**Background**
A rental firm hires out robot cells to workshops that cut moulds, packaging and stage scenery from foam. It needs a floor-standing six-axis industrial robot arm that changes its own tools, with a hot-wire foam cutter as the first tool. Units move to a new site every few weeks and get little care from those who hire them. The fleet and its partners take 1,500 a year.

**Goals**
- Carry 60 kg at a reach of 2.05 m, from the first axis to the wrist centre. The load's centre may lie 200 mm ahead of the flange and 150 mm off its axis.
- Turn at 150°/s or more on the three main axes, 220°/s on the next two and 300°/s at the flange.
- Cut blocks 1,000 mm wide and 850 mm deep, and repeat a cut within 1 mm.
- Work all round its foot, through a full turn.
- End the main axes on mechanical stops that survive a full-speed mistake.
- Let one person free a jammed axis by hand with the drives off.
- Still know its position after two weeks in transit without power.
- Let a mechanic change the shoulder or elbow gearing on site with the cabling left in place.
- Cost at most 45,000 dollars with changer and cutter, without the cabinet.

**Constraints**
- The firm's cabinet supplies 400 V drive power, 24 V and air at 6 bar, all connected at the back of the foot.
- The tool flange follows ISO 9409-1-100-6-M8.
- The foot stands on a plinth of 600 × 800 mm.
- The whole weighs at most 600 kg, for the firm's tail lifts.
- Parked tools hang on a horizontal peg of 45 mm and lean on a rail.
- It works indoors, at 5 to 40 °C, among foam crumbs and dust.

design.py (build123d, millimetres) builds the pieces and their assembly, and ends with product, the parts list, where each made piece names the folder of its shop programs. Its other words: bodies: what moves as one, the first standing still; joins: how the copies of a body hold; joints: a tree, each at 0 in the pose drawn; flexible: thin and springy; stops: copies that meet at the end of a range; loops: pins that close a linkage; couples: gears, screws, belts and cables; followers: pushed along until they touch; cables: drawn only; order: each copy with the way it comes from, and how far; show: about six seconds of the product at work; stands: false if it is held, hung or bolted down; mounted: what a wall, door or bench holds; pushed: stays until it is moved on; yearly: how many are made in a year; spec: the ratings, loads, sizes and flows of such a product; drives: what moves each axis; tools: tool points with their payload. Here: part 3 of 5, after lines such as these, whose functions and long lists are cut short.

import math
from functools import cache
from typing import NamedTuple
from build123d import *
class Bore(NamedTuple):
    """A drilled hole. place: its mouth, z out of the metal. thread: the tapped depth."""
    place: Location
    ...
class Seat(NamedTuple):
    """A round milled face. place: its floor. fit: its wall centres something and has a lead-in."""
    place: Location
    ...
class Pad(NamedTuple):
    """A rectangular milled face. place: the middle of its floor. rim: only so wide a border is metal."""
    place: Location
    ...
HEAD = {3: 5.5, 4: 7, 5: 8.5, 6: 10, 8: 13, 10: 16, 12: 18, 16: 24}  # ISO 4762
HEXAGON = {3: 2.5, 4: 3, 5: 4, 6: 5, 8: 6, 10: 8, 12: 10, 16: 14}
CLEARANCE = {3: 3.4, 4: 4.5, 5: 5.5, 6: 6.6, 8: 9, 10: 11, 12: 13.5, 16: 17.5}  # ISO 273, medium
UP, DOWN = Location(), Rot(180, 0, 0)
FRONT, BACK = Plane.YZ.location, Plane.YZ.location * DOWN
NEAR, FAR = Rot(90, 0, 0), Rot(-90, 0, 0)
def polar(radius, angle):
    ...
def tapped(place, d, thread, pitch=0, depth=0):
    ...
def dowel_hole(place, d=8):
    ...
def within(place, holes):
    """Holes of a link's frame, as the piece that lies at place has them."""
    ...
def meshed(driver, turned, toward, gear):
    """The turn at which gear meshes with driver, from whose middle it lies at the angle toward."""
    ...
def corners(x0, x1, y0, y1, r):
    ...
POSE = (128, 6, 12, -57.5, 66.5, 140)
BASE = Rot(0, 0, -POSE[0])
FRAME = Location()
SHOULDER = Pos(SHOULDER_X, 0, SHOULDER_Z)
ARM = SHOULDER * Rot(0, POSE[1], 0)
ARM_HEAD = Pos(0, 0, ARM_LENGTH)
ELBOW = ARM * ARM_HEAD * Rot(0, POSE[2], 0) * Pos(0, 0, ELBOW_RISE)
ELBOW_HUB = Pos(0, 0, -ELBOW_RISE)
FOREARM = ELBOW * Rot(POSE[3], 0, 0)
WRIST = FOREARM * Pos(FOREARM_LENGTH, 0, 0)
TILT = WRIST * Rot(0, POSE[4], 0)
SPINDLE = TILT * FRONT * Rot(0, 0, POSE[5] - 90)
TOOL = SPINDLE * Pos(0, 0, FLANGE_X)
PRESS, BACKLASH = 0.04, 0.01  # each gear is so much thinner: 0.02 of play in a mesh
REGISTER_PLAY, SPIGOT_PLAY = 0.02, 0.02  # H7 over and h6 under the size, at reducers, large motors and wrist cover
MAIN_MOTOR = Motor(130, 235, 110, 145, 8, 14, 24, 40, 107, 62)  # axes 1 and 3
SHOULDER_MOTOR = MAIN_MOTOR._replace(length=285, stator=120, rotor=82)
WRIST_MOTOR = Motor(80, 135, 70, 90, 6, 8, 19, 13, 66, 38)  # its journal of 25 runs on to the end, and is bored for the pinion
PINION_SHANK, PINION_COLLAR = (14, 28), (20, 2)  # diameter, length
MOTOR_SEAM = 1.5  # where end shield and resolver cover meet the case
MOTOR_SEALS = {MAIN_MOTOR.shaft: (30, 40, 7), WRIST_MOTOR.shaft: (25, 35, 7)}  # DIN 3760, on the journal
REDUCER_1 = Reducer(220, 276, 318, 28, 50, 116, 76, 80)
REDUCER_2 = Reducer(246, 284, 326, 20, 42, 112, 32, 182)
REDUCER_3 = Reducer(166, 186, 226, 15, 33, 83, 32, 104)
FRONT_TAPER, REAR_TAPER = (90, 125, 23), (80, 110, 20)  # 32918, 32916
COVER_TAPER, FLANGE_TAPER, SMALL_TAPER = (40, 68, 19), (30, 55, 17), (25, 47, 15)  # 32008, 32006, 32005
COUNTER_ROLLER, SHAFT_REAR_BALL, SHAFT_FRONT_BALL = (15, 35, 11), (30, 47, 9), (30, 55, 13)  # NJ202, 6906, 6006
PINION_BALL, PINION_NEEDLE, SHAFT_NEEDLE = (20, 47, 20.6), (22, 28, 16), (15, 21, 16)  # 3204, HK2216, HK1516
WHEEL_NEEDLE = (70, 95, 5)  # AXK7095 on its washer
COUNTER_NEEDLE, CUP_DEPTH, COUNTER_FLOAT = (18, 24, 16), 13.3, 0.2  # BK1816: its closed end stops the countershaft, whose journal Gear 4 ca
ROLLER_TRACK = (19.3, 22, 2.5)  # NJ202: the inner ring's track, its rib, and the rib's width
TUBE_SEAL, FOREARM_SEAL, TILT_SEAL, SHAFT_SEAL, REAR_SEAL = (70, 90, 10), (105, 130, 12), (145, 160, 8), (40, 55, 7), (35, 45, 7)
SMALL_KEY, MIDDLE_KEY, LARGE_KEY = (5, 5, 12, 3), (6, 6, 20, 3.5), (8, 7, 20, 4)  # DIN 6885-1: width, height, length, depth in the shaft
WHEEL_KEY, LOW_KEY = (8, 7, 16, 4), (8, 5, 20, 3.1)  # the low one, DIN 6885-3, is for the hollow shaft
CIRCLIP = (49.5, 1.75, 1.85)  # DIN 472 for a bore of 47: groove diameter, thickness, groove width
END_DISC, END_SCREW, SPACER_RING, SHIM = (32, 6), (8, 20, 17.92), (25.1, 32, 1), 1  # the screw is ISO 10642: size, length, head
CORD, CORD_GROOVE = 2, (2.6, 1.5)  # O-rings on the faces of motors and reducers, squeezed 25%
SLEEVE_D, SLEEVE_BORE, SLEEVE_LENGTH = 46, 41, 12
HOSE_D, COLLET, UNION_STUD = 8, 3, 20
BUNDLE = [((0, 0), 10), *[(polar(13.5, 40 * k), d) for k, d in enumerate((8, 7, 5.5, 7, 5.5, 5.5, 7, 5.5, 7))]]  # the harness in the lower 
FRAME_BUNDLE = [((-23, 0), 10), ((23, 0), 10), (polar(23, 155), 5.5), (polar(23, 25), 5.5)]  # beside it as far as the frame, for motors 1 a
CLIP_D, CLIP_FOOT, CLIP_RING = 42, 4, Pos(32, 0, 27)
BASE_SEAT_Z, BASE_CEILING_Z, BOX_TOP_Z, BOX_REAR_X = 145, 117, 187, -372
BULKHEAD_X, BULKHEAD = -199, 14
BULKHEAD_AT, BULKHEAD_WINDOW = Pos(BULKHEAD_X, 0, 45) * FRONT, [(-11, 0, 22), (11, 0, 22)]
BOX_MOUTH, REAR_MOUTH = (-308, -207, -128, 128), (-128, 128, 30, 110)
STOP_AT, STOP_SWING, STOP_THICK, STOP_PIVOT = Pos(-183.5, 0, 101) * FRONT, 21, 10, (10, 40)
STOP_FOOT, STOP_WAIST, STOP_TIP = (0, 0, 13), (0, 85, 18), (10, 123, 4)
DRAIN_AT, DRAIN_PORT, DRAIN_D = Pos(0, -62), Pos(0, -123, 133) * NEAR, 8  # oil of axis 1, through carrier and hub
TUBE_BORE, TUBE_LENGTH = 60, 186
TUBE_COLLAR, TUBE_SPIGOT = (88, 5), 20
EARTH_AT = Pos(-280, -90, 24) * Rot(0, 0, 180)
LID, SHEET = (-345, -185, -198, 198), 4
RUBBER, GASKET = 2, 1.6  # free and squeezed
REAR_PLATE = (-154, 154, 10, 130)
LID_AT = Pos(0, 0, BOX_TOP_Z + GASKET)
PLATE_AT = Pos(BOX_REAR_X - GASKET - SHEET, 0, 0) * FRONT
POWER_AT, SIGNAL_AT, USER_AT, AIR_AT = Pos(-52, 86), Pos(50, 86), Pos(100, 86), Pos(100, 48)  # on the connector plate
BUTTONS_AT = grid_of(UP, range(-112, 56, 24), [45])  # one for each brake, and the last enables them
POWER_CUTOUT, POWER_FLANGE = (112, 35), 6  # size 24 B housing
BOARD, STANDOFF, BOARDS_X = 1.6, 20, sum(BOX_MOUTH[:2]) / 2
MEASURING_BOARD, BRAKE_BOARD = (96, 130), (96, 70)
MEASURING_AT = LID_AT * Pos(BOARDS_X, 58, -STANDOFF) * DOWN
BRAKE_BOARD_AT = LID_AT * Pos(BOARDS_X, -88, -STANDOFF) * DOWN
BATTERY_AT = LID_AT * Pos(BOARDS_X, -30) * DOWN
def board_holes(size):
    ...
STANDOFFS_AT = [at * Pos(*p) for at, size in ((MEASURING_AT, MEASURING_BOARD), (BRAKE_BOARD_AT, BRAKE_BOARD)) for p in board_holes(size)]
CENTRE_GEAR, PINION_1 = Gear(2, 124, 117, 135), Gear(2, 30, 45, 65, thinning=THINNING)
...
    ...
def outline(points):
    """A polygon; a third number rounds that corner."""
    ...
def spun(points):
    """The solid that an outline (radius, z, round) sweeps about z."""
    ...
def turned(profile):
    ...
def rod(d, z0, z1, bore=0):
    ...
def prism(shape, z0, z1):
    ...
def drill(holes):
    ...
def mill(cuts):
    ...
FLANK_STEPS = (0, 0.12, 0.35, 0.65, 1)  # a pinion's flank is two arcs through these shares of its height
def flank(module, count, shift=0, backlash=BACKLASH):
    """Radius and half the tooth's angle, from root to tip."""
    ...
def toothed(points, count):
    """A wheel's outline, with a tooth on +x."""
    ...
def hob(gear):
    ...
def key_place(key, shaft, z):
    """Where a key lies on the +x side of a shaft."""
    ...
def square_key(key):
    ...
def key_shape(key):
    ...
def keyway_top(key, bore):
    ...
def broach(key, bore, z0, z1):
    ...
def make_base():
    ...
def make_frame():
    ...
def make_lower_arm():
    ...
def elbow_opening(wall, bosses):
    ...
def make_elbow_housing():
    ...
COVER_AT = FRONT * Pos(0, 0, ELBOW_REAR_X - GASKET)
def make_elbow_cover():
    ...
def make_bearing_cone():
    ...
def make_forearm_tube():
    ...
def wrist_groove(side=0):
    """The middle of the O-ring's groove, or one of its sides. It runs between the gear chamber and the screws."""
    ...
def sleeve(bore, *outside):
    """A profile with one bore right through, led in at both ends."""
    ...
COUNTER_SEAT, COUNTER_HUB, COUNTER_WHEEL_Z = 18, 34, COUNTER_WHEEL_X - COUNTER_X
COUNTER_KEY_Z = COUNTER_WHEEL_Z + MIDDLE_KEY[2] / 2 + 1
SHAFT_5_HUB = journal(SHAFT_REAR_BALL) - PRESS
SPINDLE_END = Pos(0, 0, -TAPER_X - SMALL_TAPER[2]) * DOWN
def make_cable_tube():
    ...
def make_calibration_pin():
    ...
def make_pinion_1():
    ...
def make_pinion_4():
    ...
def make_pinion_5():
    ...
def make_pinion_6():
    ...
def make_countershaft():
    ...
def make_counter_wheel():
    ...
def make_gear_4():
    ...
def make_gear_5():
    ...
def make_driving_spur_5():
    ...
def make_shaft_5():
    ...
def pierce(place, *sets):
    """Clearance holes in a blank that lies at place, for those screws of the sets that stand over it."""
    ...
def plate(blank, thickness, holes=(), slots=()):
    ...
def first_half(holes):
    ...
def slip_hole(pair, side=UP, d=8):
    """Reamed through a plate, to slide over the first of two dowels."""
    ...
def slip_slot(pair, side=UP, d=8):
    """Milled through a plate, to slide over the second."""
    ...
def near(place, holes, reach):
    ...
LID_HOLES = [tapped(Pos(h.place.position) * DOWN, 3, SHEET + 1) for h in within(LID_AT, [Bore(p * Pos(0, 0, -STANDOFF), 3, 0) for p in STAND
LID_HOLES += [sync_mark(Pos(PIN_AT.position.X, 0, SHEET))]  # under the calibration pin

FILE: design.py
CONNECTOR_PLATE_HOLES = within(PLATE_AT, POWER_SCREWS.tapped())
HARNESS_GUIDE_HOLES = within(GUIDE_AT, CLIP_SCREWS.tapped())
BEAM_SIDE_HOLES = within(SIDES_AT[1], VALVE_SCREWS.tapped() + [Bore(p, 8, SIDE_PLATE + 1) for p in VALVE_PORTS])
BEAM_TOP_HOLES = within(Pos(0, 0, BEAM_Z), TOP_SCREWS.tapped() + SPACER_FOOT_SCREWS.through() + slip_hole(SPACER_FOOT_DOWELS, DOWN))
BEAM_TOP_SLOTS = within(Pos(0, 0, BEAM_Z), slip_slot(SPACER_FOOT_DOWELS, DOWN))
BEAM_WEB_HOLES = near(WEBS_AT[1], WEB_SCREWS.tapped(), 120)
CORNER_PLATE_HOLES = near(CORNERS_AT[0], CORNER_SCREWS.tapped() + LEG_SCREWS.through() + slip_hole(LEG_DOWELS, d=6), 120)
CORNER_PLATE_SLOTS = within(CORNERS_AT[0], slip_slot(LEG_DOWELS, d=6))
PARKING_PLATE_HOLES = within(Pos(0, 0, PARKING_Z), PARKING_SCREWS.through() + SPACER_TOP_SCREWS.through() + EYE_SCREWS.through() + slip_hole(PARKING_DOWELS, DOWN) + slip_hole(SPACER_TOP_DOWELS))
PARKING_PLATE_SLOTS = within(Pos(0, 0, PARKING_Z), slip_slot(PARKING_DOWELS, DOWN) + slip_slot(SPACER_TOP_DOWELS, Pos(0, 0, -PLATE) * DOWN))
PARKING_EYE_HOLES = within(EYE_AT, EYE_SCREWS.tapped())
ONE_RIB_SCREWS = RIB_SCREWS._replace(seats=first_half(RIB_SCREWS.seats))
LEG_HOLES = [*within(LEGS_AT[0], LEG_SCREWS.tapped()[:2] + ONE_RIB_SCREWS.through(6) + [dowel_hole(p * DOWN, 6) for p in LEG_DOWELS[:2]]), Bore(Pos(40, GUIDE_Z, PLATE / 2) * FRONT, 6, 57, reamed=True)]
TENSION_LEG_HOLES = LEG_HOLES + within(LEGS_AT[0], CYLINDER_SCREWS.through(6))
ANCHOR_LEG_HOLES = LEG_HOLES + within(LEGS_AT[1], ANCHOR_SCREWS.through(6))
LEG_RIB_HOLES = within(LEGS_AT[0] * RIB_AT, LEG_SCREWS.tapped()[2:3] + ONE_RIB_SCREWS.tapped())
ANCHOR_BLOCK_HOLES = [*within(LEGS_AT[1] * ANCHOR_AT, ANCHOR_SCREWS.tapped()), tapped(Pos(0, WIRE_OUT - PLATE) * DOWN, 6, PLATE + 2)]


def base_lid_blank():
    with BuildSketch() as blank:
        add(belt(corners(*LID, 4)))
        pierce(LID_AT, LID_SCREWS)
    return blank.sketch


def make_base_lid():
    return plate(base_lid_blank(), SHEET, LID_HOLES)


def stop_pin_blank():
    x, y, r = STOP_TIP
    return belt([STOP_FOOT, STOP_WAIST, (x, y, r), (-x, y, r), STOP_WAIST])


STOP_PIN_HOLES = [Bore(Pos(0, 0, STOP_THICK), STOP_PIVOT[0] + 0.2, STOP_THICK + 1)]


def make_stop_pin():
    return plate(stop_pin_blank(), STOP_THICK, STOP_PIN_HOLES)


def lid_gasket_blank():
    with BuildSketch() as blank:
        add(belt(corners(-328, -188, -150, 150, 8)))
        add(belt(corners(*BOX_MOUTH, 10)), mode=Mode.SUBTRACT)
        pierce(LID_AT, LID_SCREWS)
    return blank.sketch


def make_lid_gasket():
    return plate(lid_gasket_blank(), RUBBER)


def connector_plate_blank():
    with BuildSketch() as blank:
        add(belt(corners(*REAR_PLATE, 8)))
        with Locations(POWER_AT):
            RectangleRounded(*POWER_CUTOUT, 2, mode=Mode.SUBTRACT)
        for places, d in (((SIGNAL_AT, USER_AT, AIR_AT), 16.3), (BUTTONS_AT, 12.3)):
            with Locations(*places):
                Circle(d / 2, mode=Mode.SUBTRACT)
        pierce(PLATE_AT, PLATE_SCREWS)
    return blank.sketch


def make_connector_plate():
    return plate(connector_plate_blank(), SHEET, CONNECTOR_PLATE_HOLES)


def plate_gasket_blank():
    with BuildSketch() as blank:
        add(belt(corners(*REAR_PLATE, 8)))
        add(belt(corners(*REAR_MOUTH, 10)), mode=Mode.SUBTRACT)
        pierce(PLATE_AT, PLATE_SCREWS)
    return blank.sketch


def make_plate_gasket():
    return plate(plate_gasket_blank(), RUBBER)


def cover_gasket_blank():
    with BuildSketch() as blank:
        add(belt(ELBOW_SECTION, 1))
        add(elbow_opening(ELBOW_WALL, ELBOW_BOLTS), mode=Mode.SUBTRACT)
        pierce(COVER_AT, COVER_SCREWS)
    return blank.sketch


def make_cover_gasket():
    return plate(cover_gasket_blank(), RUBBER)


def harness_guide_blank():
    with BuildSketch() as blank:
        add(belt(GUIDE))
        add(belt(GUIDE_WINDOW), mode=Mode.SUBTRACT)
        pierce(GUIDE_AT, GUIDE_SCREWS)
    return blank.sketch


def make_harness_guide():
    return plate(harness_guide_blank(), GUIDE_SHEET, HARNESS_GUIDE_HOLES)


HANGER_WINDOW = [(-31, -70, 3), (-12, -77, 3), (-12, -64, 3), (-31, -40, 3)]
HANGER_SLANT = [(-40, -77), (-40, -93), (-6, -93)]


def make_hose_hanger():
    across, down, back = HANGER
    t, side = HANGER_SHEET, -across / 2
    with BuildPart() as hanger:
        extrude(outline([(0, -side), (0, side, t), (-back, side), (-back, side - t), (t, side - t, 2 * t), (t, -side)]), down, dir=(0, 0, -1))
        add([NEAR * prism(cut, 0, across) for cut in (belt(HANGER_WINDOW), outline(HANGER_SLANT))], mode=Mode.SUBTRACT)
        drill(within(HANGER_AT, HANGER_SCREWS.through()))
    return hanger.part


def bracket_holes(n):
    clips = [h for h in within(BRACKETS_AT[n], ARM_CLIP_SCREWS.tapped()) if abs(h.place.position.Y) < 1]
    return near(BRACKETS_AT[n], BRACKET_SCREWS.through(), BRACKET_FOOT) + clips


def harness_bracket(n):
    t, length = BRACKET_SHEET, BRACKET_LENGTHS[n]
    with BuildPart() as bracket:
        extrude(Plane.XZ * outline([(-BRACKET_FOOT, 0), (0, 0, 2 * t), (0, length), (-t, length), (-t, t, t), (-BRACKET_FOOT, t)]), BRACKET_WIDTH / 2, both=True)
        drill(bracket_holes(n))
    return bracket.part


def make_shoulder_bracket():
    return harness_bracket(0)


def make_elbow_bracket():
    return harness_bracket(1)


def parking_plate_blank():
    with BuildSketch() as blank:
        add(belt(PARKING_PLATE))
        Circle(32, mode=Mode.SUBTRACT)
    return blank.sketch


def make_parking_plate():
    return plate(parking_plate_blank(), PLATE, PARKING_PLATE_HOLES, PARKING_PLATE_SLOTS)


def parking_eye_blank():
    with BuildSketch() as blank:
        add(belt(EYE))
        add(belt(EYE_HOLE), mode=Mode.SUBTRACT)
    return blank.sketch


def make_parking_eye():
    return plate(parking_eye_blank(), PLATE, PARKING_EYE_HOLES)


def beam_top_blank():
    with BuildSketch() as blank:
        RectangleRounded(2 * BEAM_TOP_HALF, 2 * BEAM_HALF, 2)
        with GridLocations(40, 0, 2, 1):
            Circle(9, mode=Mode.SUBTRACT)
    return blank.sketch


def make_beam_top():
    return plate(beam_top_blank(), PLATE, BEAM_TOP_HOLES, BEAM_TOP_SLOTS)


def beam_side_blank():
    with BuildSketch() as blank:
        add(outline([*BEAM_SIDE, *[(-x, y, r) for x, y, r in BEAM_SIDE[::-1]]]))
        slot = belt(corners(*BEAM_SLOT, 10))
        add([slot, slot.moved(Pos(-BEAM_SLOT[0] - BEAM_SLOT[1], 0))], mode=Mode.SUBTRACT)
        pierce(SIDES_AT[0], *[s._replace(seats=first_half(s.seats)) for s in (TOP_SCREWS, WEB_SCREWS, CORNER_SCREWS)])
    return blank.sketch


def make_beam_side():
    return plate(beam_side_blank(), SIDE_PLATE, BEAM_SIDE_HOLES)


def beam_web_blank():
    with BuildSketch() as blank:
        add(belt(corners(-BEAM_HALF, BEAM_HALF, 0, WEB_HEIGHT, 2)))
        with Locations((0, 24)):
            SlotOverall(56, 20, mode=Mode.SUBTRACT)
    return blank.sketch


def make_beam_web():
    return plate(beam_web_blank(), PLATE, BEAM_WEB_HOLES)


def corner_plate_blank():
    with BuildSketch() as blank:
        add(belt(corners(-52, 68, -BEAM_HALF, BEAM_HALF, 2)))
        with Locations((20, -18), (20, 18)):
            Circle(8, mode=Mode.SUBTRACT)
    return blank.sketch


def make_corner_plate():
    return plate(corner_plate_blank(), PLATE, CORNER_PLATE_HOLES, CORNER_PLATE_SLOTS)


LEG_ROOT_CUT = Pad(Pos(0, -7, PLATE) * DOWN, LEG_ROOT, 14, PLATE, corner=4.5)  # the face that the leg stands on is milled square


def leg_blank(sight_hole, stock=0):
    half = [(LEG[0][0] - stock, -stock), *LEG[1:]]
    with BuildSketch() as blank:
        add(outline([*half, *[(-x, *rest) for x, *rest in half[::-1]]]))
        with Locations((0, GUIDE_Z)):
            RectangleRounded(13, GUIDE_D + 10, 2, mode=Mode.SUBTRACT)
        if sight_hole:
            with Locations((0, SIGHT_Z)):
                Circle(14, mode=Mode.SUBTRACT)
    return blank.sketch


def make_tension_leg():
    return plate(leg_blank(True), PLATE, TENSION_LEG_HOLES)


def make_anchor_leg():
    return plate(leg_blank(False), PLATE, ANCHOR_LEG_HOLES)


def leg_rib_blank():
    length, root, tip = LEG_RIB
    with BuildSketch() as blank:
        add(outline([(0, 0), (root, 0), (tip, length, 12), (0, length)]))
        add([belt([((root + (tip - root) * y / length) / 2, y, 8) for y in ends]) for ends in RIB_SLOTS], mode=Mode.SUBTRACT)
    return blank.sketch


def make_leg_rib():
    return plate(leg_rib_blank(), PLATE, LEG_RIB_HOLES)


def anchor_block_blank():
    return outline([(-20, 0), (20, 0), (20, 30, 10), (-20, 30, 10)])


def make_anchor_block():
    return plate(anchor_block_blank(), PLATE, ANCHOR_BLOCK_HOLES)


def bare_board(size):
    with BuildPart() as board:
        with BuildSketch():
            Rectangle(*size)
            with Locations(*board_holes(size)):
                Circle(1.6, mode=Mode.SUBTRACT)
        extrude(amount=BOARD)
    return board.part


def make_measuring_board():
    return bare_board(MEASURING_BOARD)


def make_brake_board():
    return bare_board(BRAKE_BOARD)


# ---------------------------------------------------------------- bought parts

def hexagon(across, z0, z1):
    return prism(outline([polar(across / math.sqrt(3), 60 * k) for k in range(6)]), z0, z1)


def joined(*solids, less=(), cuts=(), holes=()):
    with BuildPart() as piece:
        add(list(solids))
        if less:
            add(list(less), mode=Mode.SUBTRACT)
        mill(cuts)
        if holes:
            drill(holes)
    return piece.part


@cache
def make_screw(d, length):
    return joined(turned([(0, -length), (d, -length, 0.6), (d, 0), (HEAD[d], 0), (HEAD[d], d, 0.09 * d), (0, d)]), less=[hexagon(HEXAGON[d], 0.45 * d, d)])


def motor_sockets(motor):
    """The mouths of the power and the resolver socket: on the side of a large motor, behind a small one."""
    x, z = (motor.square / 2 + 30, 36 - motor.length) if motor.square > 100 else (24, -11 - motor.length)
    return [Pos(x, y * motor.square / 8, z) * FRONT for y in (-1, 1)] if motor.square > 100 else [Pos(x, y, z) * FRONT for y in (-10, 10)]


def motor_room(motor):
    """Its bore, and where front wall, stator, brake and resolver end."""
    return motor.stator, [round(-f * motor.length) for f in (0.1, 0.66, 0.84, 0.95)]


def motor_case(motor):
    half, (bore, (front, _, cover, rear)) = motor.square / 2, motor_room(motor)
    section, notch = corners(-half, half, -half, half, half / 6), motor.circle / math.sqrt(8) - HEAD[motor.screw] / 2 - 2
    with BuildPart() as case:
        extrude(belt(section), motor.length, dir=(0, 0, -1))
        chamfer(case.faces().sort_by(Axis.Z)[0].edges(), half / 20)
        add([prism(belt(section, -1) - belt(section, MOTOR_SEAM), z - MOTOR_SEAM, z) for z in (front, cover)], mode=Mode.SUBTRACT)
        with PolarLocations(0, 4):
            add(prism(belt(corners(notch, 2 * half, notch, 2 * half, 6)), -motor.length, -motor.flange), mode=Mode.SUBTRACT)
        add(turned([(0, 0), (motor.pilot - SPIGOT_PLAY, 0), (motor.pilot - SPIGOT_PLAY, motor.screw / 2, 0.5), (0, motor.screw / 2)]))
        x, _, z = motor_sockets(motor)[0].position
        add(prism(belt(corners(x - 44, x - 12, -half / 2, half / 2, 4)), z - half / 3, z + half / 3))
        add([s * rod(half / 2.5, -13, 0) for s in motor_sockets(motor)])
        add([rod(bore, rear - 2, front), rod(motor.shaft + 26, front, -4), rod(motor.shaft + 6.2, -4, 5)], mode=Mode.SUBTRACT)
        _, outside, width = MOTOR_SEALS[motor.shaft]
        mill([groove(*motor_ring(motor)), Seat(Pos(0, 0, motor.screw / 2 - width), outside, width)])
        drill([Bore(s, CLEARANCE[motor.screw], motor.flange + 1) for s in motor_seats(UP, motor)])
    return case.part


def motor_stator(motor):
    bore, (front, rear, _, _) = motor_room(motor)
    turns, gap = bore / 9, motor.rotor
    return turned([(gap + 4, front - 1), (bore - 8, front - 1, 2), (bore - 8, front - turns), (bore, front - turns), (bore, rear + turns), (bore - 8, rear + turns), (bore - 8, rear + 1, 2), (gap + 4, rear + 1),
                   (gap + 1, rear + turns), (gap + 1, front - turns)])

def motor_rotor(motor):
    bore, (front, rear, _, end) = motor_room(motor)
    turns, gap, journal, keyed = bore / 9, motor.rotor, motor.shaft + 6, motor.square > 100
    shank, floor = PINION_SHANK[0], motor.reach - PINION_SHANK[1] - 2
    nose = [(journal, 8), (motor.shaft, 8), (motor.shaft, motor.reach, 0.8), (0, motor.reach)] if keyed else [(journal, motor.reach, 0.8), (shank, motor.reach, 0.5), (shank, floor), (0, floor)]
    with BuildPart() as rotor:
        add(turned([(0, end), (journal, end), (journal, rear + turns), (gap, rear + turns), (gap, front - turns), (journal, front - turns), *nose]))
        if keyed:
            add(key_place(LARGE_KEY, motor.shaft, 24) * key_shape(LARGE_KEY))
        drill(SHAFT_END_HOLES if keyed else [Bore(Pos(journal / 2 + 1, 0, CROSS_PIN[2]) * FRONT, CROSS_PIN[0], journal + 2)])
    return rotor.part


SHAFT_END_HOLES = within(MOTOR_1_AT, PINION_1_SCREWS.tapped())


def motor_cage(motor):
    """The front bearing's balls in their cage"""
    return turned([(motor.shaft + 6.1, -13, 2), (motor.shaft + 25.9, -13, 2), (motor.shaft + 25.9, -4.1, 2), (motor.shaft + 6.1, -4.1, 2)])


def motor_seal(motor):
    """Flush in the pilot, with its lip toward the gear oil."""
    size = MOTOR_SEALS[motor.shaft]
    return Pos(0, 0, motor.screw / 2 - size[2]) * make_lip_seal(size)


def motor_brake(motor):
    bore, (_, front, rear, _) = motor_room(motor)
    return turned([(motor.shaft + 6.2, front - 1), (bore - 6, front - 1), (bore - 6, front - 4), (bore - 16, front - 4), (bore - 16, front - 8), (bore, front - 8), (bore, rear), (motor.shaft + 6.2, rear)])


def motor_resolver(motor):
    _, (_, _, front, rear) = motor_room(motor)
    return rod(motor.shaft + 30, rear, front, motor.shaft + 6.6)


def main_bearings(reducer, play):
    """The race faces of the two angular-contact bearings between carrier and case."""
    d = reducer.carrier + play
    return [(d + rise, z + dz) for z in (26, reducer.length - 18) for rise, dz in ((0, -7), (8, -3), (8, 3), (0, 7))]


def reducer_carrier(reducer, holes, length):
    hub = [(101, length), (101, length - 6), (107, length - 10), (101, length - 14), (101, length - 20), (reducer.bore, length - 20)] if reducer.bore > 50 else [(reducer.bore, length)]
    return joined(turned([(reducer.bore, 0), (reducer.carrier - SPIGOT_PLAY, 0, 1), (reducer.carrier - SPIGOT_PLAY, 12), *main_bearings(reducer, 0), (reducer.carrier, length), *hub]),
                  cuts=[groove(*carrier_ring(reducer))], holes=holes)


def reducer_case(reducer, holes):
    r = reducer
    return joined(turned([(r.carrier + 0.6, 8), (r.body - 4, 8, 1), (r.body - 4, r.rim_from), (r.rim, r.rim_from, 1), (r.rim, r.rim_to, 1), (r.body - SPIGOT_PLAY, r.rim_to), (r.body - SPIGOT_PLAY, r.length, 1),
                          (r.carrier + 0.6, r.length), *main_bearings(r, 0.6)[::-1]]), cuts=[groove(*case_ring(r))], holes=holes)


def input_gear(length):
    with BuildPart() as gear:
        add(turned([(MAIN_MOTOR.shaft, 9, 0.5), (40, 9, 1), (40, 48, 2), (26, 48), (26, length - 22), (30, length - 20), (30, length, 1), (0, length), (0, MAIN_MOTOR.reach), (MAIN_MOTOR.shaft, MAIN_MOTOR.reach)]))
        broach(LARGE_KEY, MAIN_MOTOR.shaft, 9, MAIN_MOTOR.reach)
        drill(within(MOTOR_2_AT, INPUT_2_SCREWS.through(length)))
    return gear.part


CARRIER_HOLES = [within(at, s.tapped()) for at, s in ((REDUCER_1_AT, CARRIER_1_SCREWS), (REDUCER_2_AT, CARRIER_2_SCREWS), (ARM_HEAD * REDUCER_3_AT, CARRIER_3_SCREWS))]


def make_reducer_1_carrier():
    return joined(reducer_carrier(REDUCER_1, CARRIER_HOLES[0], REDUCER_1.length - 2), cuts=[groove(*DRAIN_RING)], holes=[Bore(DRAIN_AT * DOWN, DRAIN_D, REDUCER_1.length)])


def make_reducer_1_case():
    return reducer_case(REDUCER_1, within(REDUCER_1_AT, CASE_1_SCREWS.through()))


def make_centre_gear():
    with BuildPart() as gear:
        add(turned(sleeve(REDUCER_1.bore, (100.9, 94.1), (100.9, 100), (106.9, 104), (100.9, 108), (100.9, CENTRE_GEAR.z0), (CENTRE_GEAR.tip, CENTRE_GEAR.z0), (CENTRE_GEAR.tip, CENTRE_GEAR.z1))))
        hob(CENTRE_GEAR)
    return gear.part


def make_reducer_2_carrier():
    return reducer_carrier(REDUCER_2, CARRIER_HOLES[1], REDUCER_2.length)


def make_reducer_2_case():
    return reducer_case(REDUCER_2, within(SHOULDER * REDUCER_2_AT, CASE_2_SCREWS.through()))


def make_input_gear_2():
    return input_gear(MOTOR_2_Y - CARRIER_2_Y - 7)


def make_reducer_3_carrier():
    return reducer_carrier(REDUCER_3, CARRIER_HOLES[2], REDUCER_3.length)


def make_reducer_3_case():
    return reducer_case(REDUCER_3, within(ELBOW_HUB * REDUCER_3_AT, CASE_3_SCREWS.through()))


def make_input_gear_3():
    return input_gear(MOTOR_3_Y - CARRIER_3_Y - 7)


HYPOID_ENDS, BEVEL_END = [Pos(0, 0, x) * DOWN for x in (SPUR_5_X, SPUR_6_X)], Pos(0, 0, EAR_TAPER_Y + SMALL_TAPER[2])
HYPOID_HOLES = [[end_thread(end)] for end in HYPOID_ENDS]


def hypoid_pinion(tail, tip, holes):
    collar = PINION_BALL_X + PINION_BALL[2] + SHIM
    return joined(turned([(0, tail + 0.5), (PINION_BALL[0], tail + 0.5, 0.5), (PINION_BALL[0], collar), (26, collar), (26, NEEDLE_X - 0.5), (PINION_NEEDLE[0], NEEDLE_X - 0.5), (PINION_NEEDLE[0], -86),
                          (18, -82), (18, tip - 22), (21, tip - 20), (17, tip), (0, tip)]), holes=holes)


def make_hypoid_pinion_5():
    return joined(hypoid_pinion(SPUR_5_X, -58, HYPOID_HOLES[0]), less=[key_place(MIDDLE_KEY, PINION_BALL[0], SPUR_5_X + SPUR_KEY_Z) * key_shape(MIDDLE_KEY)])


def make_hypoid_pinion_6():
    return joined(hypoid_pinion(SPUR_6_X, -38, HYPOID_HOLES[1]), less=[key_place(MIDDLE_KEY, PINION_BALL[0], SPUR_6_X + SPUR_KEY_Z) * key_shape(MIDDLE_KEY)])


def make_hypoid_wheel_5():
    return joined(turned([(58, -53), (TILT_MOUTH - SPIGOT_PLAY, -53, 0.8), (TILT_MOUTH - SPIGOT_PLAY, -WHEEL_Y), (158, -WHEEL_Y), (158, -70),
                          (146, -WHEEL_BACK_Y), (COVER_TAPER[1], -WHEEL_BACK_Y, 0.5), (COVER_TAPER[1], -57), (58, -57)]),
                  holes=within(FAR, WHEEL_5_SCREWS.through()))


def make_hypoid_wheel_6():
    back = WHEEL_BACK_Y - WHEEL_NEEDLE[2] - 0.03
    with BuildPart() as wheel:
        add(turned(sleeve(SMALL_TAPER[0], (34, WHEEL_HUB[0]), (36, WHEEL_Y + 2), (82, WHEEL_Y + 2), (84, WHEEL_Y), (124, WHEEL_Y), (124, back, 3), (39, back), (39, WHEEL_HUB[1], 0.5))))
        Box(2 * keyway_top(WHEEL_KEY, SMALL_TAPER[0]), WHEEL_KEY[0], 2 * EAR_Y, mode=Mode.SUBTRACT)
    return wheel.part


def bevel_flank(count, cone, reach):
    """A spherical involute: radius at a height of 1, and half the tooth's angle, from root to tip."""
    base = math.asin(math.sin(cone) * math.cos(math.radians(20)))
    root, tip = (cone + math.atan(f * BEVEL_MODULE / reach) for f in (-1.25, 1))
    unrolled = lambda a: math.acos(min(math.cos(a) / math.cos(base), 1)) / math.sin(base) - math.acos(min(math.tan(base) / math.tan(a), 1))
    half = (math.pi / 2 - BACKLASH / BEVEL_MODULE) / count + unrolled(cone)
    return [(math.tan(a), math.degrees(half - unrolled(a))) for a in [root, *[base + f * (tip - base) for f in FLANK_STEPS]]]


def bevel(count, mate):
    """A toothed bevel rim with its apex at the origin, about +z."""
    cone, reach, rise = math.atan2(count, mate), BEVEL_MODULE * math.hypot(count, mate) / 2, 1.4 * BEVEL_MODULE
    at = lambda along, out: (along * (math.sin(cone) + out / reach * math.cos(cone)), along * (math.cos(cone) - out / reach * math.sin(cone)))
    blank = [at(reach - BEVEL_FACE, -rise), at(reach - BEVEL_FACE, rise), at(reach, rise), at(reach, -rise)]
    with BuildPart() as gear:
        loft([Pos(0, 0, z) * toothed([(z * r, a) for r, a in bevel_flank(count, cone, reach)], count) for z in (10, reach)], ruled=True)
        add(spun([(0, blank[0][1]), *blank, (0, blank[-1][1])]), mode=Mode.INTERSECT)
    return gear.part


def make_bevel_gear():
    splines = prism(toothed(flank(SPLINE.module, SPLINE.count, backlash=0), SPLINE.count), 10, TAPER_X)
    return joined(bevel(BEVEL_GEAR, BEVEL_PINION), rod(*BEVEL_HUB), less=[splines, rod(SPLINE.module * (SPLINE.count - 1.5), 10, TAPER_X)])


WHEEL_KEYS_AT = [Rot(0, 0, a) * key_place(WHEEL_KEY, SMALL_TAPER[0], sum(WHEEL_HUB) / 2) for a in (0, 180)]


def make_bevel_pinion():
    end = end_thread(BEVEL_END)
    seat, length = SMALL_TAPER[0] + PRESS / 2, end.place.position.Z
    shank = turned([(0, 30), (32, 30), (32, HUB_TAPER_Y - SPACER_RING[2]), (seat, HUB_TAPER_Y - SPACER_RING[2]), (seat, length, 1), (0, length)])
    return joined(bevel(BEVEL_PINION, BEVEL_GEAR), shank, less=[at * square_key(WHEEL_KEY) for at in WHEEL_KEYS_AT], holes=[end])


@cache
def make_taper_cup(size):
    """The outer ring; its thick end lies on z = 0."""
    bore, outside, width = size
    return turned([(outside - 0.42 * (outside - bore), 0), (outside, 0, 0.6), (outside, 0.8 * width, 0.3), (outside - 0.18 * (outside - bore), 0.8 * width)])


@cache
def make_taper_cone(size):
    """The inner ring with its rollers as one body"""
    bore, outside, width = size
    race = lambda f: (outside - (0.42 - 0.3 * f) * (outside - bore) - 0.06, f * width)
    return turned([(bore, 0, 0.3), (bore + 0.3 * (outside - bore), 0), race(0.1), race(0.78), (bore + 0.45 * (outside - bore), 0.85 * width), (bore + 0.45 * (outside - bore), width), (bore, width, 0.6)])


def raceway(size, at, depth, play):
    bore, outside, width = size
    d = bore + at * (outside - bore) + play
    return [(d, 0), (d, 0.25 * width), (d + depth * (outside - bore), 0.5 * width), (d, 0.75 * width), (d, width)]


@cache
def make_ball_outer(size):
    return turned([(size[1], 0, 0.5), (size[1], size[2], 0.5), *raceway(size, 0.62, 0.16, 0.06)[::-1]])


@cache
def make_ball_inner(size):
    """The inner ring with its balls as one body"""
    return turned([(size[0], size[2], 0.5), (size[0], 0, 0.5), *raceway(size, 0.62, 0.16, 0)])


def make_roller_outer(size):
    """The outer ring, drawn as one with the rollers that its two ribs keep"""
    (_, outside, width), (track, rib, land) = size, ROLLER_TRACK
    return turned([(outside, 0, 0.5), (outside, width, 0.5), (rib + 6, width), (rib + 6, width - land), (track + 0.04, width - land, 0.3), (track + 0.04, land, 0.3), (rib + 6, land), (rib + 6, 0)])


def make_roller_inner(size):
    """The inner ring slides out of the rollers; its one rib is at the top."""
    (bore, _, width), (track, rib, land) = size, ROLLER_TRACK
    return turned([(bore, width, 0.5), (bore, 0, 0.5), (track, 0, 0.8), (track, width - land + 0.05), (rib, width - land + 0.05), (rib, width)])


def make_needle_bearing(size):
    return turned([(size[0] + 0.04, 0, 0.5), (size[1], 0, 0.6), (size[1], size[2], 0.6), (size[0] + 0.04, size[2], 0.5)])


def make_needle_cup(size):
    return turned([(size[0] + 0.04, 0, 0.5), (size[1], 0, 0.6), (size[1], size[2], 0.8), (0, size[2]), (0, CUP_DEPTH), (size[0] + 0.04, CUP_DEPTH)])


def make_lip_seal(size):
    """DIN 3760; the air side lies on z = 0."""
    d, outside, w = size
    return turned([(d + a * (outside - d), b * w) for a, b in ((0.25, 0), (0.93, 0), (1, 0.1), (1, 0.9), (0.93, 1), (0.74, 1), (0.72, 0.28), (0.36, 0.28), (0.36, 0.95), (0.23, 0.95), (0, 0.72), (0.2, 0.28))])


def make_seal_sleeve():
    """Pressed on behind the keyway, so that no oil passes under the seal."""
    return turned(sleeve(SHAFT_5_HUB, (SHAFT_SEAL[0], 0, 1), (SHAFT_SEAL[0], SEAL_SLEEVE_LENGTH, 1)))


def make_end_cap():
    return turned([(SMALL_TAPER[1] - 4, 0), (SMALL_TAPER[1], 0, 0.5), (SMALL_TAPER[1], 10, 1), (0, 10), (0, 8.5), (SMALL_TAPER[1] - 4, 8.5)])


def make_o_ring(bore):
    with BuildPart() as ring:
        Torus((bore + CORD) / 2, CORD / 2)
    return ring.part


def make_wrist_o_ring():
    path = wrist_groove().wire()
    with BuildPart() as ring:
        with BuildSketch(Plane(path @ 0, z_dir=path % 0)):
            Circle(WRIST_CORD / 2)
        sweep(path=path)
    return ring.part


def make_circlip():
    r = CIRCLIP[0] / 2
    with BuildPart() as clip:
        with BuildSketch():
            Circle(r + 1)
            with Locations((0, -0.9)):
                Circle(r - 3.5, mode=Mode.SUBTRACT)
            with Locations((0, -r)):
                Rectangle(18, 14.6)
                Rectangle(7.3, 16, mode=Mode.SUBTRACT)
            Circle(r, mode=Mode.INTERSECT)
            with Locations((-6.2, -20), (6.2, -20)):
                Circle(1.25, mode=Mode.SUBTRACT)
        extrude(amount=CIRCLIP[1])
    return clip.part


def make_end_disc():
    (d, t), head = END_DISC, END_SCREW[2]
    return turned([(8.4, 0), (d, 0), (d, t, 1), (head, t), (8.4, t - (head - 8.4) / 2)])


def make_end_screw():
    d, length, head = END_SCREW
    return joined(turned([(0, -length), (d, -length, 0.8), (d, (d - head) / 2), (head, 0), (0, 0)]), less=[hexagon(5, -3.5, 0)])


def make_lock_nut(d, across, height):
    return joined(hexagon(across, 0, height), less=[rod(d, 0, height)])


def make_earth_terminal():
    barrel = Pos(0, 0, 2.8) * FRONT
    return joined(rod(12, 0, 1), prism(belt(corners(0, 14, -2.4, 2.4, 0)), 0, 1), barrel * rod(6.7, 13, 26.5), less=[rod(6.4, 0, 1), barrel * rod(4.2, 18, 27)])


def make_pin(d, length):
    return turned([(0, 0), (d, 0, d / 10), (d, length, d / 10), (0, length)])


def block_buffer(length, width, height):
    slots = [prism(belt([(BLOCK_SCREW_X + x, 0, r) for x in (-5, 0)]), z, height) for r, z in ((3.3, 0), (5.5, DAMPER_2_SCREWS.grip))]
    return joined(prism(belt(corners(-length / 2, length / 2, -width / 2, width / 2, 3)), 0, height), less=slots)


def make_damper():
    return block_buffer(*BLOCK_3)


def make_shoulder_damper():
    return block_buffer(*BLOCK)


def make_cable_grommet():
    body = turned([(SLEEVE_BORE, -SLEEVE_LENGTH), (SLEEVE_D, -SLEEVE_LENGTH, 1), (SLEEVE_D, 0), (49.5, 0), (49.5, 3, 1), (0, 3), (0, -1), (SLEEVE_BORE, -1)])
    return joined(body, less=[Pos(-x, -y) * rod(d, -1, 3) for (x, y), d in BUNDLE])


def make_base_grommet():
    return joined(prism(belt(BULKHEAD_WINDOW), 0, SLEEVE_LENGTH), prism(belt(BULKHEAD_WINDOW, -3), -3, 0), less=[Pos(*at) * rod(d, -3, SLEEVE_LENGTH) for at, d in BUNDLE + FRAME_BUNDLE])


def make_harness_clip():
    return joined(CLIP_RING * FAR * rod(CLIP_D + 6, -8, 8, CLIP_D), prism(belt(corners(-9, 40, -8, 8, 2)), 0, CLIP_FOOT), less=[rod(6.6, 0, CLIP_FOOT)])


def make_lead_clamp():
    return joined(turned([(0, -8), (6, -8, 0.5), (6, 0), (0, 0)]), hexagon(10, 0, 8), FRONT * prism(belt([(y, 14, 7) for y in (-5, 5)]), -8, 8),
                  less=[at * rod(d, -8, 8) for at, d in zip(LEAD_WAYS, (7, HOSE_D))])


def make_oil_plug():
    return joined(turned([(0, -8), (10, -8, 0.6), (10, 0, 0.6), (0, 0)]), less=[hexagon(5, -4, 0)])


def make_relief_valve():
    return joined(turned([(0, -8), (10, -8, 0.6), (10, 18, 2), (0, 18)]), hexagon(13, 6, 12))


def make_power_connector():
    w, h = POWER_CUTOUT
    return joined(prism(belt(corners(-70, 70, -21.5, 21.5, 4)), -POWER_FLANGE, 0), prism(belt(corners(-59, 59, -19, 19, 4)), -28, -POWER_FLANGE),
                  prism(belt(corners(1 - w / 2, w / 2 - 1, 1 - h / 2, h / 2 - 1, 2)), 0, 16),
                  less=[prism(belt(corners(-55, 55, -15, 15, 2)), -28, -16)], holes=within(PLATE_AT * POWER_AT, POWER_SCREWS.through()))


def make_round_connector():
    return joined(turned([(0, -10), (16, -10, 0.8), (16, 0), (23, 0), (23, 30, 1), (19, 30), (19, 18), (0, 18)]), hexagon(25, 0, 6))


def push_in(z):
    """The collet and release ring for the hose, at the end z of a stud."""
    return [(HOSE_D, z - COLLET), (12, z - COLLET), (12, z - COLLET + 1), (10, z - COLLET + 1), (10, z)]


def make_air_union():
    """Outside, the 24 degree cone of ISO 8434-1."""
    return joined(turned([(6, -6), (HOSE_D, -6), *push_in(-UNION_STUD), (16, -UNION_STUD, 0.8), (16, 24, 0.8), (12.3, 24), (9, 17), (6, 17)]), hexagon(22, 0, 9), less=[rod(6, 0, 9)])


def make_angled_connector():
    return joined(turned([(0, -10), (16, -10, 0.8), (16, 0), (21, 0), (21, 25, 2), (0, 25)]), hexagon(22, 0, 5), USER_OUTLET * rod(17, -20, 0))


def make_air_elbow():
    """The hose is drawn through its duct and plugged into the stud, which turns on it as it is screwed in."""
    return joined(turned([*push_in(-10), (16, -10, 0.8), (16, 0), (19, 0), (19, 24, 2), (0, 24), (0, 5), (HOSE_D, 5)]), hexagon(22, 0, 6), USER_OUTLET * rod(14, -20, 0),
                  less=[rod(HOSE_D, -1, 5), rod(6.5, 0, 19), USER_OUTLET * rod(6, -20, 0)])


def make_brake_button():
    """The plunger lies 5 under the rim of its guard."""
    return joined(turned([(0, -22), (10, -22), (10, -14), (12, -14, 0.5), (12, 0), (14, 0), (14, 3), (19, 3), (19, 12, 0.5), (15, 12, 0.5), (15, 5), (9, 5), (9, 7, 0.8), (0, 7)]), hexagon(17, 0, 3))


def make_tube_bush():
    r = TUBE_BORE / 2
    return spun([(r - 1.2, -20), (r - 0.5, -20), (r, -19), (r, 0), (r + 7, 0), (r + 7, 7, 1.5), (r - 1.2, 7, 6)])


def make_standoff():
    return joined(hexagon(5.5, -STANDOFF, 0), rod(3, -STANDOFF - SHEET, -STANDOFF), holes=[tapped(UP, 3, 7)])


def make_battery_pack():
    return joined(prism(belt(corners(-35, 35, -16, 16, 4)), 0, 30), prism(belt(corners(-47, 47, -6, 6, 3)), 0, 2), holes=within(BATTERY_AT, BATTERY_SCREWS.through()))


COUPLING_HOLES = PARKING_SCREWS.tapped()
CHANGER_INLETS = [Rot(0, 0, MODULE_ANGLES[2]) * Pos(96, y, MASTER_Z - 11) * DOWN for y in (-12, 12)]  # the feed module's M17 socket and push-in union
OUTLET_Z = PARKING_Z - 2  # the sockets under the tool plate, to which the feed module is wired and piped


def changer_modules(z0, z1, rises, socket_z):
    """The two spare modules on the side of one half, each with its socket."""
    return [Rot(0, 0, a) * shape for a, rise in zip(MODULE_ANGLES, rises) for shape in (
        prism(belt(corners(74, 100, -28, 28, 4)), z0, z1), prism(belt(corners(84, 128, -30, 30, 6)), z0 - rise, z1), Pos(120, 0, socket_z) * FRONT * turned([(0, 0), (28, 0), (28, 30, 2), (0, 30)]))]


def feed_module(z0, z1):
    """It passes the wire's current, the pressure switch's signal and the air from one half to the other."""
    return Rot(0, 0, MODULE_ANGLES[2]) * prism(belt(corners(74, 110, -26, 26, 4)), z0, z1)


def make_changer_master():
    body = turned([(0, MASTER_Z - 5), (FLANGE_PILOT - 0.04, MASTER_Z - 5, 0.8), (FLANGE_PILOT - 0.04, MASTER_Z), (CHANGER_D, MASTER_Z, 1), (CHANGER_D, COUPLING_Z, 2), (60, COUPLING_Z),
                   (60, COUPLING_Z + 22, 3), (0, COUPLING_Z + 22)])
    inlets = [at * turned([(0, -12), (d, -12), (d, 0, 1), (0, 0)]) for at, d in zip(CHANGER_INLETS, (19, 14))]
    return joined(body, feed_module(MASTER_Z + 1, COUPLING_Z), *inlets, *changer_modules(MASTER_Z + 1, COUPLING_Z - 1, (40, 34), 8), holes=[*MASTER_SCREWS.through(9), dowel_hole(MASTER_DOWEL * DOWN)])


def make_changer_tool_plate():
    body = turned([(60.1, COUPLING_Z, 1), (CHANGER_D, COUPLING_Z, 2), (CHANGER_D, PARKING_Z, 1), (118, PARKING_Z), (118, PARKING_Z - 10), (0, PARKING_Z - 10), (0, COUPLING_Z + 24), (60.1, COUPLING_Z + 24)])
    outlets = [Pos(x, 0) * rod(22, PARKING_Z - 10, OUTLET_Z) for x in (-20, 20)]
    return joined(body, feed_module(COUPLING_Z, PARKING_Z - 14), *outlets, *changer_modules(COUPLING_Z + 1, PARKING_Z - 1, (0, 0), 83), holes=[*COUPLING_HOLES, *map(dowel_hole, PARKING_DOWELS)])


def make_tension_valve():
    return joined(prism(belt(corners(-92, 92, -27, -1, 4)), 0, 10), prism(belt(corners(-76, 76, -24, 18, 4)), 10, 36), *[Pos(x, 2) * rod(20, 30, 43) for x in (-48, 0, 48)],
                  *[VALVE_AT.inverse() * port * rod(7.4, -SIDE_PLATE - 2, 0, 2.5) for port in VALVE_PORTS], holes=within(VALVE_AT, VALVE_SCREWS.through()))


CYLINDER_AT = Pos(0, CYLINDER_Z, PLATE)
CYLINDER_HOLES, ROD_HOLES = within(LEGS_AT[0] * CYLINDER_AT, CYLINDER_SCREWS.tapped()), [tapped(UP, 6, 12)]


def make_tension_cylinder():
    bore = Pos(0, 0, WIRE_OUT - PLATE) * FAR
    return joined(FAR * prism(belt(corners(-20, 20, -54, 0, 3)), 0, CYLINDER_LENGTH), less=[bore * rod(20.1, 22, CYLINDER_LENGTH - 22), bore * rod(10.1, 22, CYLINDER_LENGTH)], holes=CYLINDER_HOLES)


def make_tension_rod():
    return joined(rod(10, -100, 0), rod(20, -108, -100), holes=ROD_HOLES)


def make_wire_clamp():
    return turned([(0, -10), (6, -10, 0.5), (6, 0), (20, 0, 1), (20, 22, 2), (10, 22), (10, CLAMP_LENGTH, 1), (WIRE_D, CLAMP_LENGTH), (WIRE_D, CLAMP_LENGTH - 10), (0, CLAMP_LENGTH - 10)])


def make_wire_guide():
    return turned([(6.1, -6), (GUIDE_D + 4, -6), (GUIDE_D + 4, -3), (GUIDE_D, -1), (GUIDE_D, 1), (GUIDE_D + 4, 3), (GUIDE_D + 4, 6), (6.1, 6)])


def make_cutting_wire():
    r = (GUIDE_D + WIRE_D) / 2
    x, z = LEG_X + r, GUIDE_Z + r
    with BuildPart() as wire:
        with BuildLine(Plane.XZ) as path:
            FilletPolyline((x, ROD_END_Z + CLAMP_LENGTH - 9), (x, z), (-x, z), (-x, ANCHOR_Z + CLAMP_LENGTH - 9), radius=r)
        with BuildSketch(Plane(path.line @ 0, z_dir=path.line % 0)):
            Circle(WIRE_D / 2)
        sweep(path=path.line)
    return wire.part


# ---------------------------------------------------------------- where the turning parts stand

def along(link, x):
    return link * FRONT * Pos(0, 0, x)


def across(link, y):
    return link * FAR * Pos(0, 0, y)


COUNTER_TURN = meshed(GEAR_4, POSE[3], COUNTER_ANGLE, COUNTER_PINION)
COUNTER = ELBOW * COUNTER_AT * Rot(0, 0, COUNTER_TURN)
MAIN_MOTORS = [MOTOR_1_AT, ELBOW * MOTOR_3_AT]
MAIN_ROTORS = [Pos(MOTOR_1_AT.position) * Rot(0, 0, meshed(CENTRE_GEAR, 0, 180, PINION_1)) * DOWN, MAIN_MOTORS[1]]
WRIST_MOTORS = [ELBOW * at for at in WRIST_MOTORS_AT]
WRIST_ROTORS = [at * Rot(0, 0, meshed(*mesh)) for at, *mesh in
                zip(WRIST_MOTORS, (COUNTER_WHEEL, GEAR_5, GEAR_6), (COUNTER_TURN, POSE[3], POSE[3]), MOTOR_ANGLES, (PINION_4, PINION_5, PINION_6))]
HYPOIDS = [WRIST * at * Rot(0, 0, meshed(SPUR, 0, math.degrees(math.atan2(PINION_Z, y)), SPUR)) for at, y in zip(PINIONS_AT, (-PINION_Y, PINION_Y))]
BEVEL_SHAFT = TILT * FAR * Rot(0, 0, (180 + (POSE[5] - 90) * BEVEL_GEAR) / BEVEL_PINION)
SMALL_TAPERS = [across(TILT, HUB_TAPER_Y), across(WRIST, EAR_TAPER_Y), along(TILT, -TAPER_X) * DOWN]
PINION_BALLS = [at * Pos(0, 0, PINION_BALL_X) for at in HYPOIDS]
END_DISCS = [*[at * end for at, end in zip(HYPOIDS, HYPOID_ENDS)], BEVEL_SHAFT * BEVEL_END, SPINDLE * SPINDLE_END]
SMALL_KEYS = [along(FOREARM, GEAR_6_X) * key_place(SMALL_KEY, SHAFT_NEEDLE[0], z) for z in SHAFT_6_KEYS]
MIDDLE_KEYS = [COUNTER * key_place(MIDDLE_KEY, COUNTER_SEAT, COUNTER_X + COUNTER_KEY_Z), *[at * key_place(MIDDLE_KEY, PINION_BALL[0], x + SPUR_KEY_Z) for at, x in zip(HYPOIDS, (SPUR_5_X, SPUR_6_X))]]

LOW_KEYS = [along(FOREARM, GEAR_5_X) * key_place(LOW_KEY, SHAFT_REAR_BALL[0], z) for z in SHAFT_5_KEYS]
WHEEL_KEYS = [BEVEL_SHAFT * at for at in WHEEL_KEYS_AT]
DOWELS = [*[along(ELBOW, ELBOW_FRONT_X) * Pos(*p) for p in ELBOW_DOWELS], *[along(FOREARM, TUBE_FRONT_X) * Pos(*p) for p in WRIST_DOWELS],
          *[TOOL * p for p in (Pos(FLANGE_CIRCLE / 2, 0), MASTER_DOWEL, *PARKING_DOWELS, *SPACER_TOP_DOWELS, *SPACER_FOOT_DOWELS)]]
OIL_PLUGS = [*FRAME_PORTS[1:], *[ARM * p for p in ARM_PORTS], *[ELBOW * p for p in CONE_PORTS], WRIST * FORK_PORT, BASE * DRAIN_PORT, *[ELBOW * p for p in ELBOW_PORTS]]
LEGS = [TOOL * at for at in LEGS_AT]
WIRE_CLAMPS = [at * Pos(0, z, WIRE_OUT) * FAR for at, z in zip(LEGS, (ROD_END_Z, ANCHOR_Z))]
GUIDES = [at * Pos(0, GUIDE_Z, PLATE / 2) * FRONT for at in LEGS]
PANEL = BASE * PLATE_AT
USER_PORTS = [along(ELBOW, USER_X) * Pos(*p) for p in USER_DUCTS]
LEAD_CLAMPS = [ELBOW * CONE_CLAMP, WRIST * FORK_CLAMP]
# The O-rings of motors and reducers: where the unit stands, and its ring
FACE_RINGS = [(BASE * REDUCER_1_AT, DRAIN_RING), (BASE * REDUCER_1_AT, carrier_ring(REDUCER_1)), (REDUCER_1_AT, case_ring(REDUCER_1)),
              (ARM * REDUCER_2_AT, carrier_ring(REDUCER_2)), (SHOULDER * REDUCER_2_AT, case_ring(REDUCER_2)),
              (ARM * ARM_HEAD * REDUCER_3_AT, carrier_ring(REDUCER_3)), (ELBOW * ELBOW_HUB * REDUCER_3_AT, case_ring(REDUCER_3)),
              *[(at, motor_ring(MAIN_MOTOR)) for at in (MOTOR_1_AT, MOTOR_2_AT, MAIN_MOTORS[1])], *[(at, motor_ring(WRIST_MOTOR)) for at in WRIST_MOTORS]]


def o_rings(ring):
    return [at * floor * Pos(0, 0, CORD_GROOVE[1] / 2) * make_o_ring(bore) for at, (bore, floor) in FACE_RINGS if bore == ring[0]]


def screws(d, length):
    return [s.link * seat * make_screw(d, length) for s in SCREWS if (s.d, s.length) == (d, length) for seat in s.seats]


def copies(places, piece):
    return [place * piece for place in places]


if __name__ == "__main__":
    assembly = Compound(children=[
        BASE * make_base(),  # Base-1
        BASE * Pos(0, 0, BASE_SEAT_Z - TUBE_SPIGOT) * make_cable_tube(),  # Cable tube-1
        BASE * Pos(0, 0, BASE_SEAT_Z - TUBE_SPIGOT + TUBE_LENGTH) * make_tube_bush(),  # Tube bush-1
        BASE * STOP_AT * Rot(0, 0, STOP_SWING) * make_stop_pin(),  # Stop pin-1
        BASE * Pos(BULKHEAD_X, 0, STOP_AT.position.Z) * FRONT * make_pin(*STOP_PIVOT),  # Stop pivot-1
        BASE * EARTH_AT * make_earth_terminal(),  # Earth terminal-1
        BASE * BULKHEAD_AT * make_base_grommet(),  # Base grommet-1
        BASE * Pos(0, 0, BOX_TOP_Z) * make_lid_gasket(),  # Lid gasket-1
        BASE * LID_AT * make_base_lid(),  # Base lid-1
        *copies([BASE * p for p in STANDOFFS_AT], make_standoff()),  # Standoff
        BASE * MEASURING_AT * make_measuring_board(),  # Measuring board-1
        BASE * BRAKE_BOARD_AT * make_brake_board(),  # Brake board-1
        BASE * BATTERY_AT * make_battery_pack(),  # Battery pack-1
        along(BASE, BOX_REAR_X - RUBBER) * make_plate_gasket(),  # Plate gasket-1
        PANEL * make_connector_plate(),  # Connector plate-1
        PANEL * POWER_AT * make_power_connector(),  # Power connector-1
        *copies([PANEL * SIGNAL_AT * DOWN, PANEL * USER_AT * DOWN], make_round_connector()),  # Round connector
        PANEL * AIR_AT * DOWN * make_air_union(),  # Air union-1
        *copies([PANEL * p * Pos(0, 0, SHEET) for p in (SIGNAL_AT, USER_AT, AIR_AT)], make_lock_nut(16, 19, 2.8)),  # Lock nut M16
        *copies([PANEL * p * DOWN for p in BUTTONS_AT], make_brake_button()),  # Brake button
        *copies([PANEL * p * Pos(0, 0, SHEET) for p in BUTTONS_AT], make_lock_nut(12, 15, 2.5)),  # Lock nut M12
        BASE * REDUCER_1_AT * make_reducer_1_carrier(),  # Reducer 1 carrier-1
        REDUCER_1_AT * make_reducer_1_case(),  # Reducer 1 case-1
        REDUCER_1_AT * make_centre_gear(),  # Centre gear-1
        FRAME * make_frame(),  # Frame-1
        Pos(0, 0, ROOF_Z + 11) * DOWN * make_lip_seal(TUBE_SEAL),  # Tube seal-1
        PIN_AT * make_calibration_pin(),  # Calibration pin-1
        GUIDE_AT * make_harness_guide(),  # Harness guide-1
        *copies([CLIP_AT, *[ARM * p for p in ARM_CLIPS_AT]], make_harness_clip()),  # Harness clip
        *copies(MAIN_MOTORS, motor_case(MAIN_MOTOR)),  # Main motor case
        *copies(MAIN_MOTORS, motor_stator(MAIN_MOTOR)),  # Main motor stator
        *copies(MAIN_ROTORS, motor_rotor(MAIN_MOTOR)),  # Main motor rotor
        *copies(MAIN_MOTORS, motor_cage(MAIN_MOTOR)),  # Main motor balls
        *copies(MAIN_MOTORS, motor_brake(MAIN_MOTOR)),  # Main motor brake
        *copies(MAIN_MOTORS, motor_resolver(MAIN_MOTOR)),  # Main motor resolver
        *copies(MAIN_MOTORS, motor_seal(MAIN_MOTOR)),  # Main motor seal
        MAIN_ROTORS[0] * Pos(0, 0, 8) * make_pinion_1(),  # Pinion 1-1
        MOTOR_2_AT * motor_case(SHOULDER_MOTOR),  # Shoulder motor case-1
        MOTOR_2_AT * motor_stator(SHOULDER_MOTOR),  # Shoulder motor stator-1
        MOTOR_2_AT * motor_rotor(SHOULDER_MOTOR),  # Shoulder motor rotor-1
        MOTOR_2_AT * motor_cage(SHOULDER_MOTOR),  # Shoulder motor balls-1
        MOTOR_2_AT * motor_brake(SHOULDER_MOTOR),  # Shoulder motor brake-1
        MOTOR_2_AT * motor_resolver(SHOULDER_MOTOR),  # Shoulder motor resolver-1
        MOTOR_2_AT * motor_seal(SHOULDER_MOTOR),  # Shoulder motor seal-1
        MOTOR_2_AT * make_input_gear_2(),  # Input gear 2-1
        SHOULDER * REDUCER_2_AT * make_reducer_2_case(),  # Reducer 2 case-1
        ARM * REDUCER_2_AT * make_reducer_2_carrier(),  # Reducer 2 carrier-1
        ARM * make_lower_arm(),  # Lower arm-1
        *copies(DAMPERS_2_AT, make_shoulder_damper()),  # Shoulder damper
        *copies([ARM * p for p in DAMPERS_3_AT], make_damper()),  # Damper
        ARM * BRACKETS_AT[0] * make_shoulder_bracket(),  # Shoulder bracket-1
        ARM * BRACKETS_AT[1] * make_elbow_bracket(),  # Elbow bracket-1
        *copies([ARM * p for p in ARM_WINDOWS] + [ELBOW * ELBOW_WINDOW], make_cable_grommet()),  # Cable grommet
        ARM * ARM_HEAD * REDUCER_3_AT * make_reducer_3_carrier(),  # Reducer 3 carrier-1
        ELBOW * ELBOW_HUB * REDUCER_3_AT * make_reducer_3_case(),  # Reducer 3 case-1
        MAIN_MOTORS[1] * make_input_gear_3(),  # Input gear 3-1
        ELBOW * make_elbow_housing(),  # Elbow housing-1
        along(ELBOW, ELBOW_REAR_X - RUBBER) * make_cover_gasket(),  # Cover gasket-1
        ELBOW * COVER_AT * make_elbow_cover(),  # Elbow cover-1
        ELBOW * FRONT * make_bearing_cone(),  # Bearing cone-1
        ELBOW * HANGER_AT * make_hose_hanger(),  # Hose hanger-1
        USER_PORTS[0] * make_angled_connector(),  # Angled connector-1
        USER_PORTS[1] * make_air_elbow(),  # Air elbow-1
        *copies(LEAD_CLAMPS, make_lead_clamp()),  # Lead clamp
        *copies(WRIST_MOTORS, motor_case(WRIST_MOTOR)),  # Wrist motor case
        *copies(WRIST_MOTORS, motor_stator(WRIST_MOTOR)),  # Wrist motor stator
        *copies(WRIST_ROTORS, motor_rotor(WRIST_MOTOR)),  # Wrist motor rotor
        *copies(WRIST_MOTORS, motor_cage(WRIST_MOTOR)),  # Wrist motor balls
        *copies(WRIST_MOTORS, motor_brake(WRIST_MOTOR)),  # Wrist motor brake
        *copies(WRIST_MOTORS, motor_resolver(WRIST_MOTOR)),  # Wrist motor resolver
        *copies(WRIST_MOTORS, motor_seal(WRIST_MOTOR)),  # Wrist motor seal
        WRIST_ROTORS[0] * make_pinion_4(),  # Pinion 4-1
        WRIST_ROTORS[1] * make_pinion_5(),  # Pinion 5-1
        WRIST_ROTORS[2] * make_pinion_6(),  # Pinion 6-1
        *copies([at * Pos(0, 0, CROSS_PIN[2]) * FRONT * Pos(0, 0, -CROSS_PIN[1] / 2) for at in WRIST_ROTORS], make_pin(CROSS_PIN[0] + PRESS, CROSS_PIN[1])),  # Spring pin
        COUNTER * Pos(0, 0, COUNTER_X) * make_countershaft(),  # Countershaft-1
        COUNTER * Pos(0, 0, COUNTER_WHEEL_X) * make_counter_wheel(),  # Counter wheel-1
        COUNTER * Pos(0, 0, COUNTER_X) * make_roller_outer(COUNTER_ROLLER),  # Bearing NJ202 outer-1
        COUNTER * Pos(0, 0, COUNTER_X) * make_roller_inner(COUNTER_ROLLER),  # Bearing NJ202 inner-1
        COUNTER * Pos(0, 0, COUNTER_CUP_X) * make_needle_cup(COUNTER_NEEDLE),  # Bearing BK1816-1
        along(ELBOW, FRONT_TAPER_X) * make_taper_cup(FRONT_TAPER),  # Bearing 32918 outer-1
        along(ELBOW, FRONT_TAPER_X) * make_taper_cone(FRONT_TAPER),  # Bearing 32918 inner-1
        along(ELBOW, REAR_TAPER_X + REAR_TAPER[2]) * DOWN * make_taper_cup(REAR_TAPER),  # Bearing 32916 outer-1
        along(ELBOW, REAR_TAPER_X + REAR_TAPER[2]) * DOWN * make_taper_cone(REAR_TAPER),  # Bearing 32916 inner-1
        along(ELBOW, CONE_END_X - 1) * DOWN * make_lip_seal(FOREARM_SEAL),  # Forearm seal-1
        FOREARM * FRONT * make_forearm_tube(),  # Forearm tube-1
        along(FOREARM, GEAR_4_X) * make_gear_4(),  # Gear 4-1
        along(FOREARM, REAR_TAPER_X - SHIM) * rod(100, 0, SHIM, 80.1),  # Shim 80-1
        along(FOREARM, GEAR_5_X) * make_shaft_5(),  # Shaft 5-1
        along(FOREARM, GEAR_5_X) * make_gear_5(),  # Gear 5-1
        along(WRIST, SPUR_5_X + SPUR.z1) * DOWN * make_driving_spur_5(),  # Driving spur 5-1
        along(FOREARM, TUBE_REAR_X) * make_ball_outer(SHAFT_REAR_BALL),  # Bearing 6906 outer-1
        along(FOREARM, TUBE_REAR_X) * make_ball_inner(SHAFT_REAR_BALL),  # Bearing 6906 inner-1
        along(FOREARM, TUBE_BEARING_X) * make_ball_outer(SHAFT_FRONT_BALL),  # Bearing 6006 outer-1
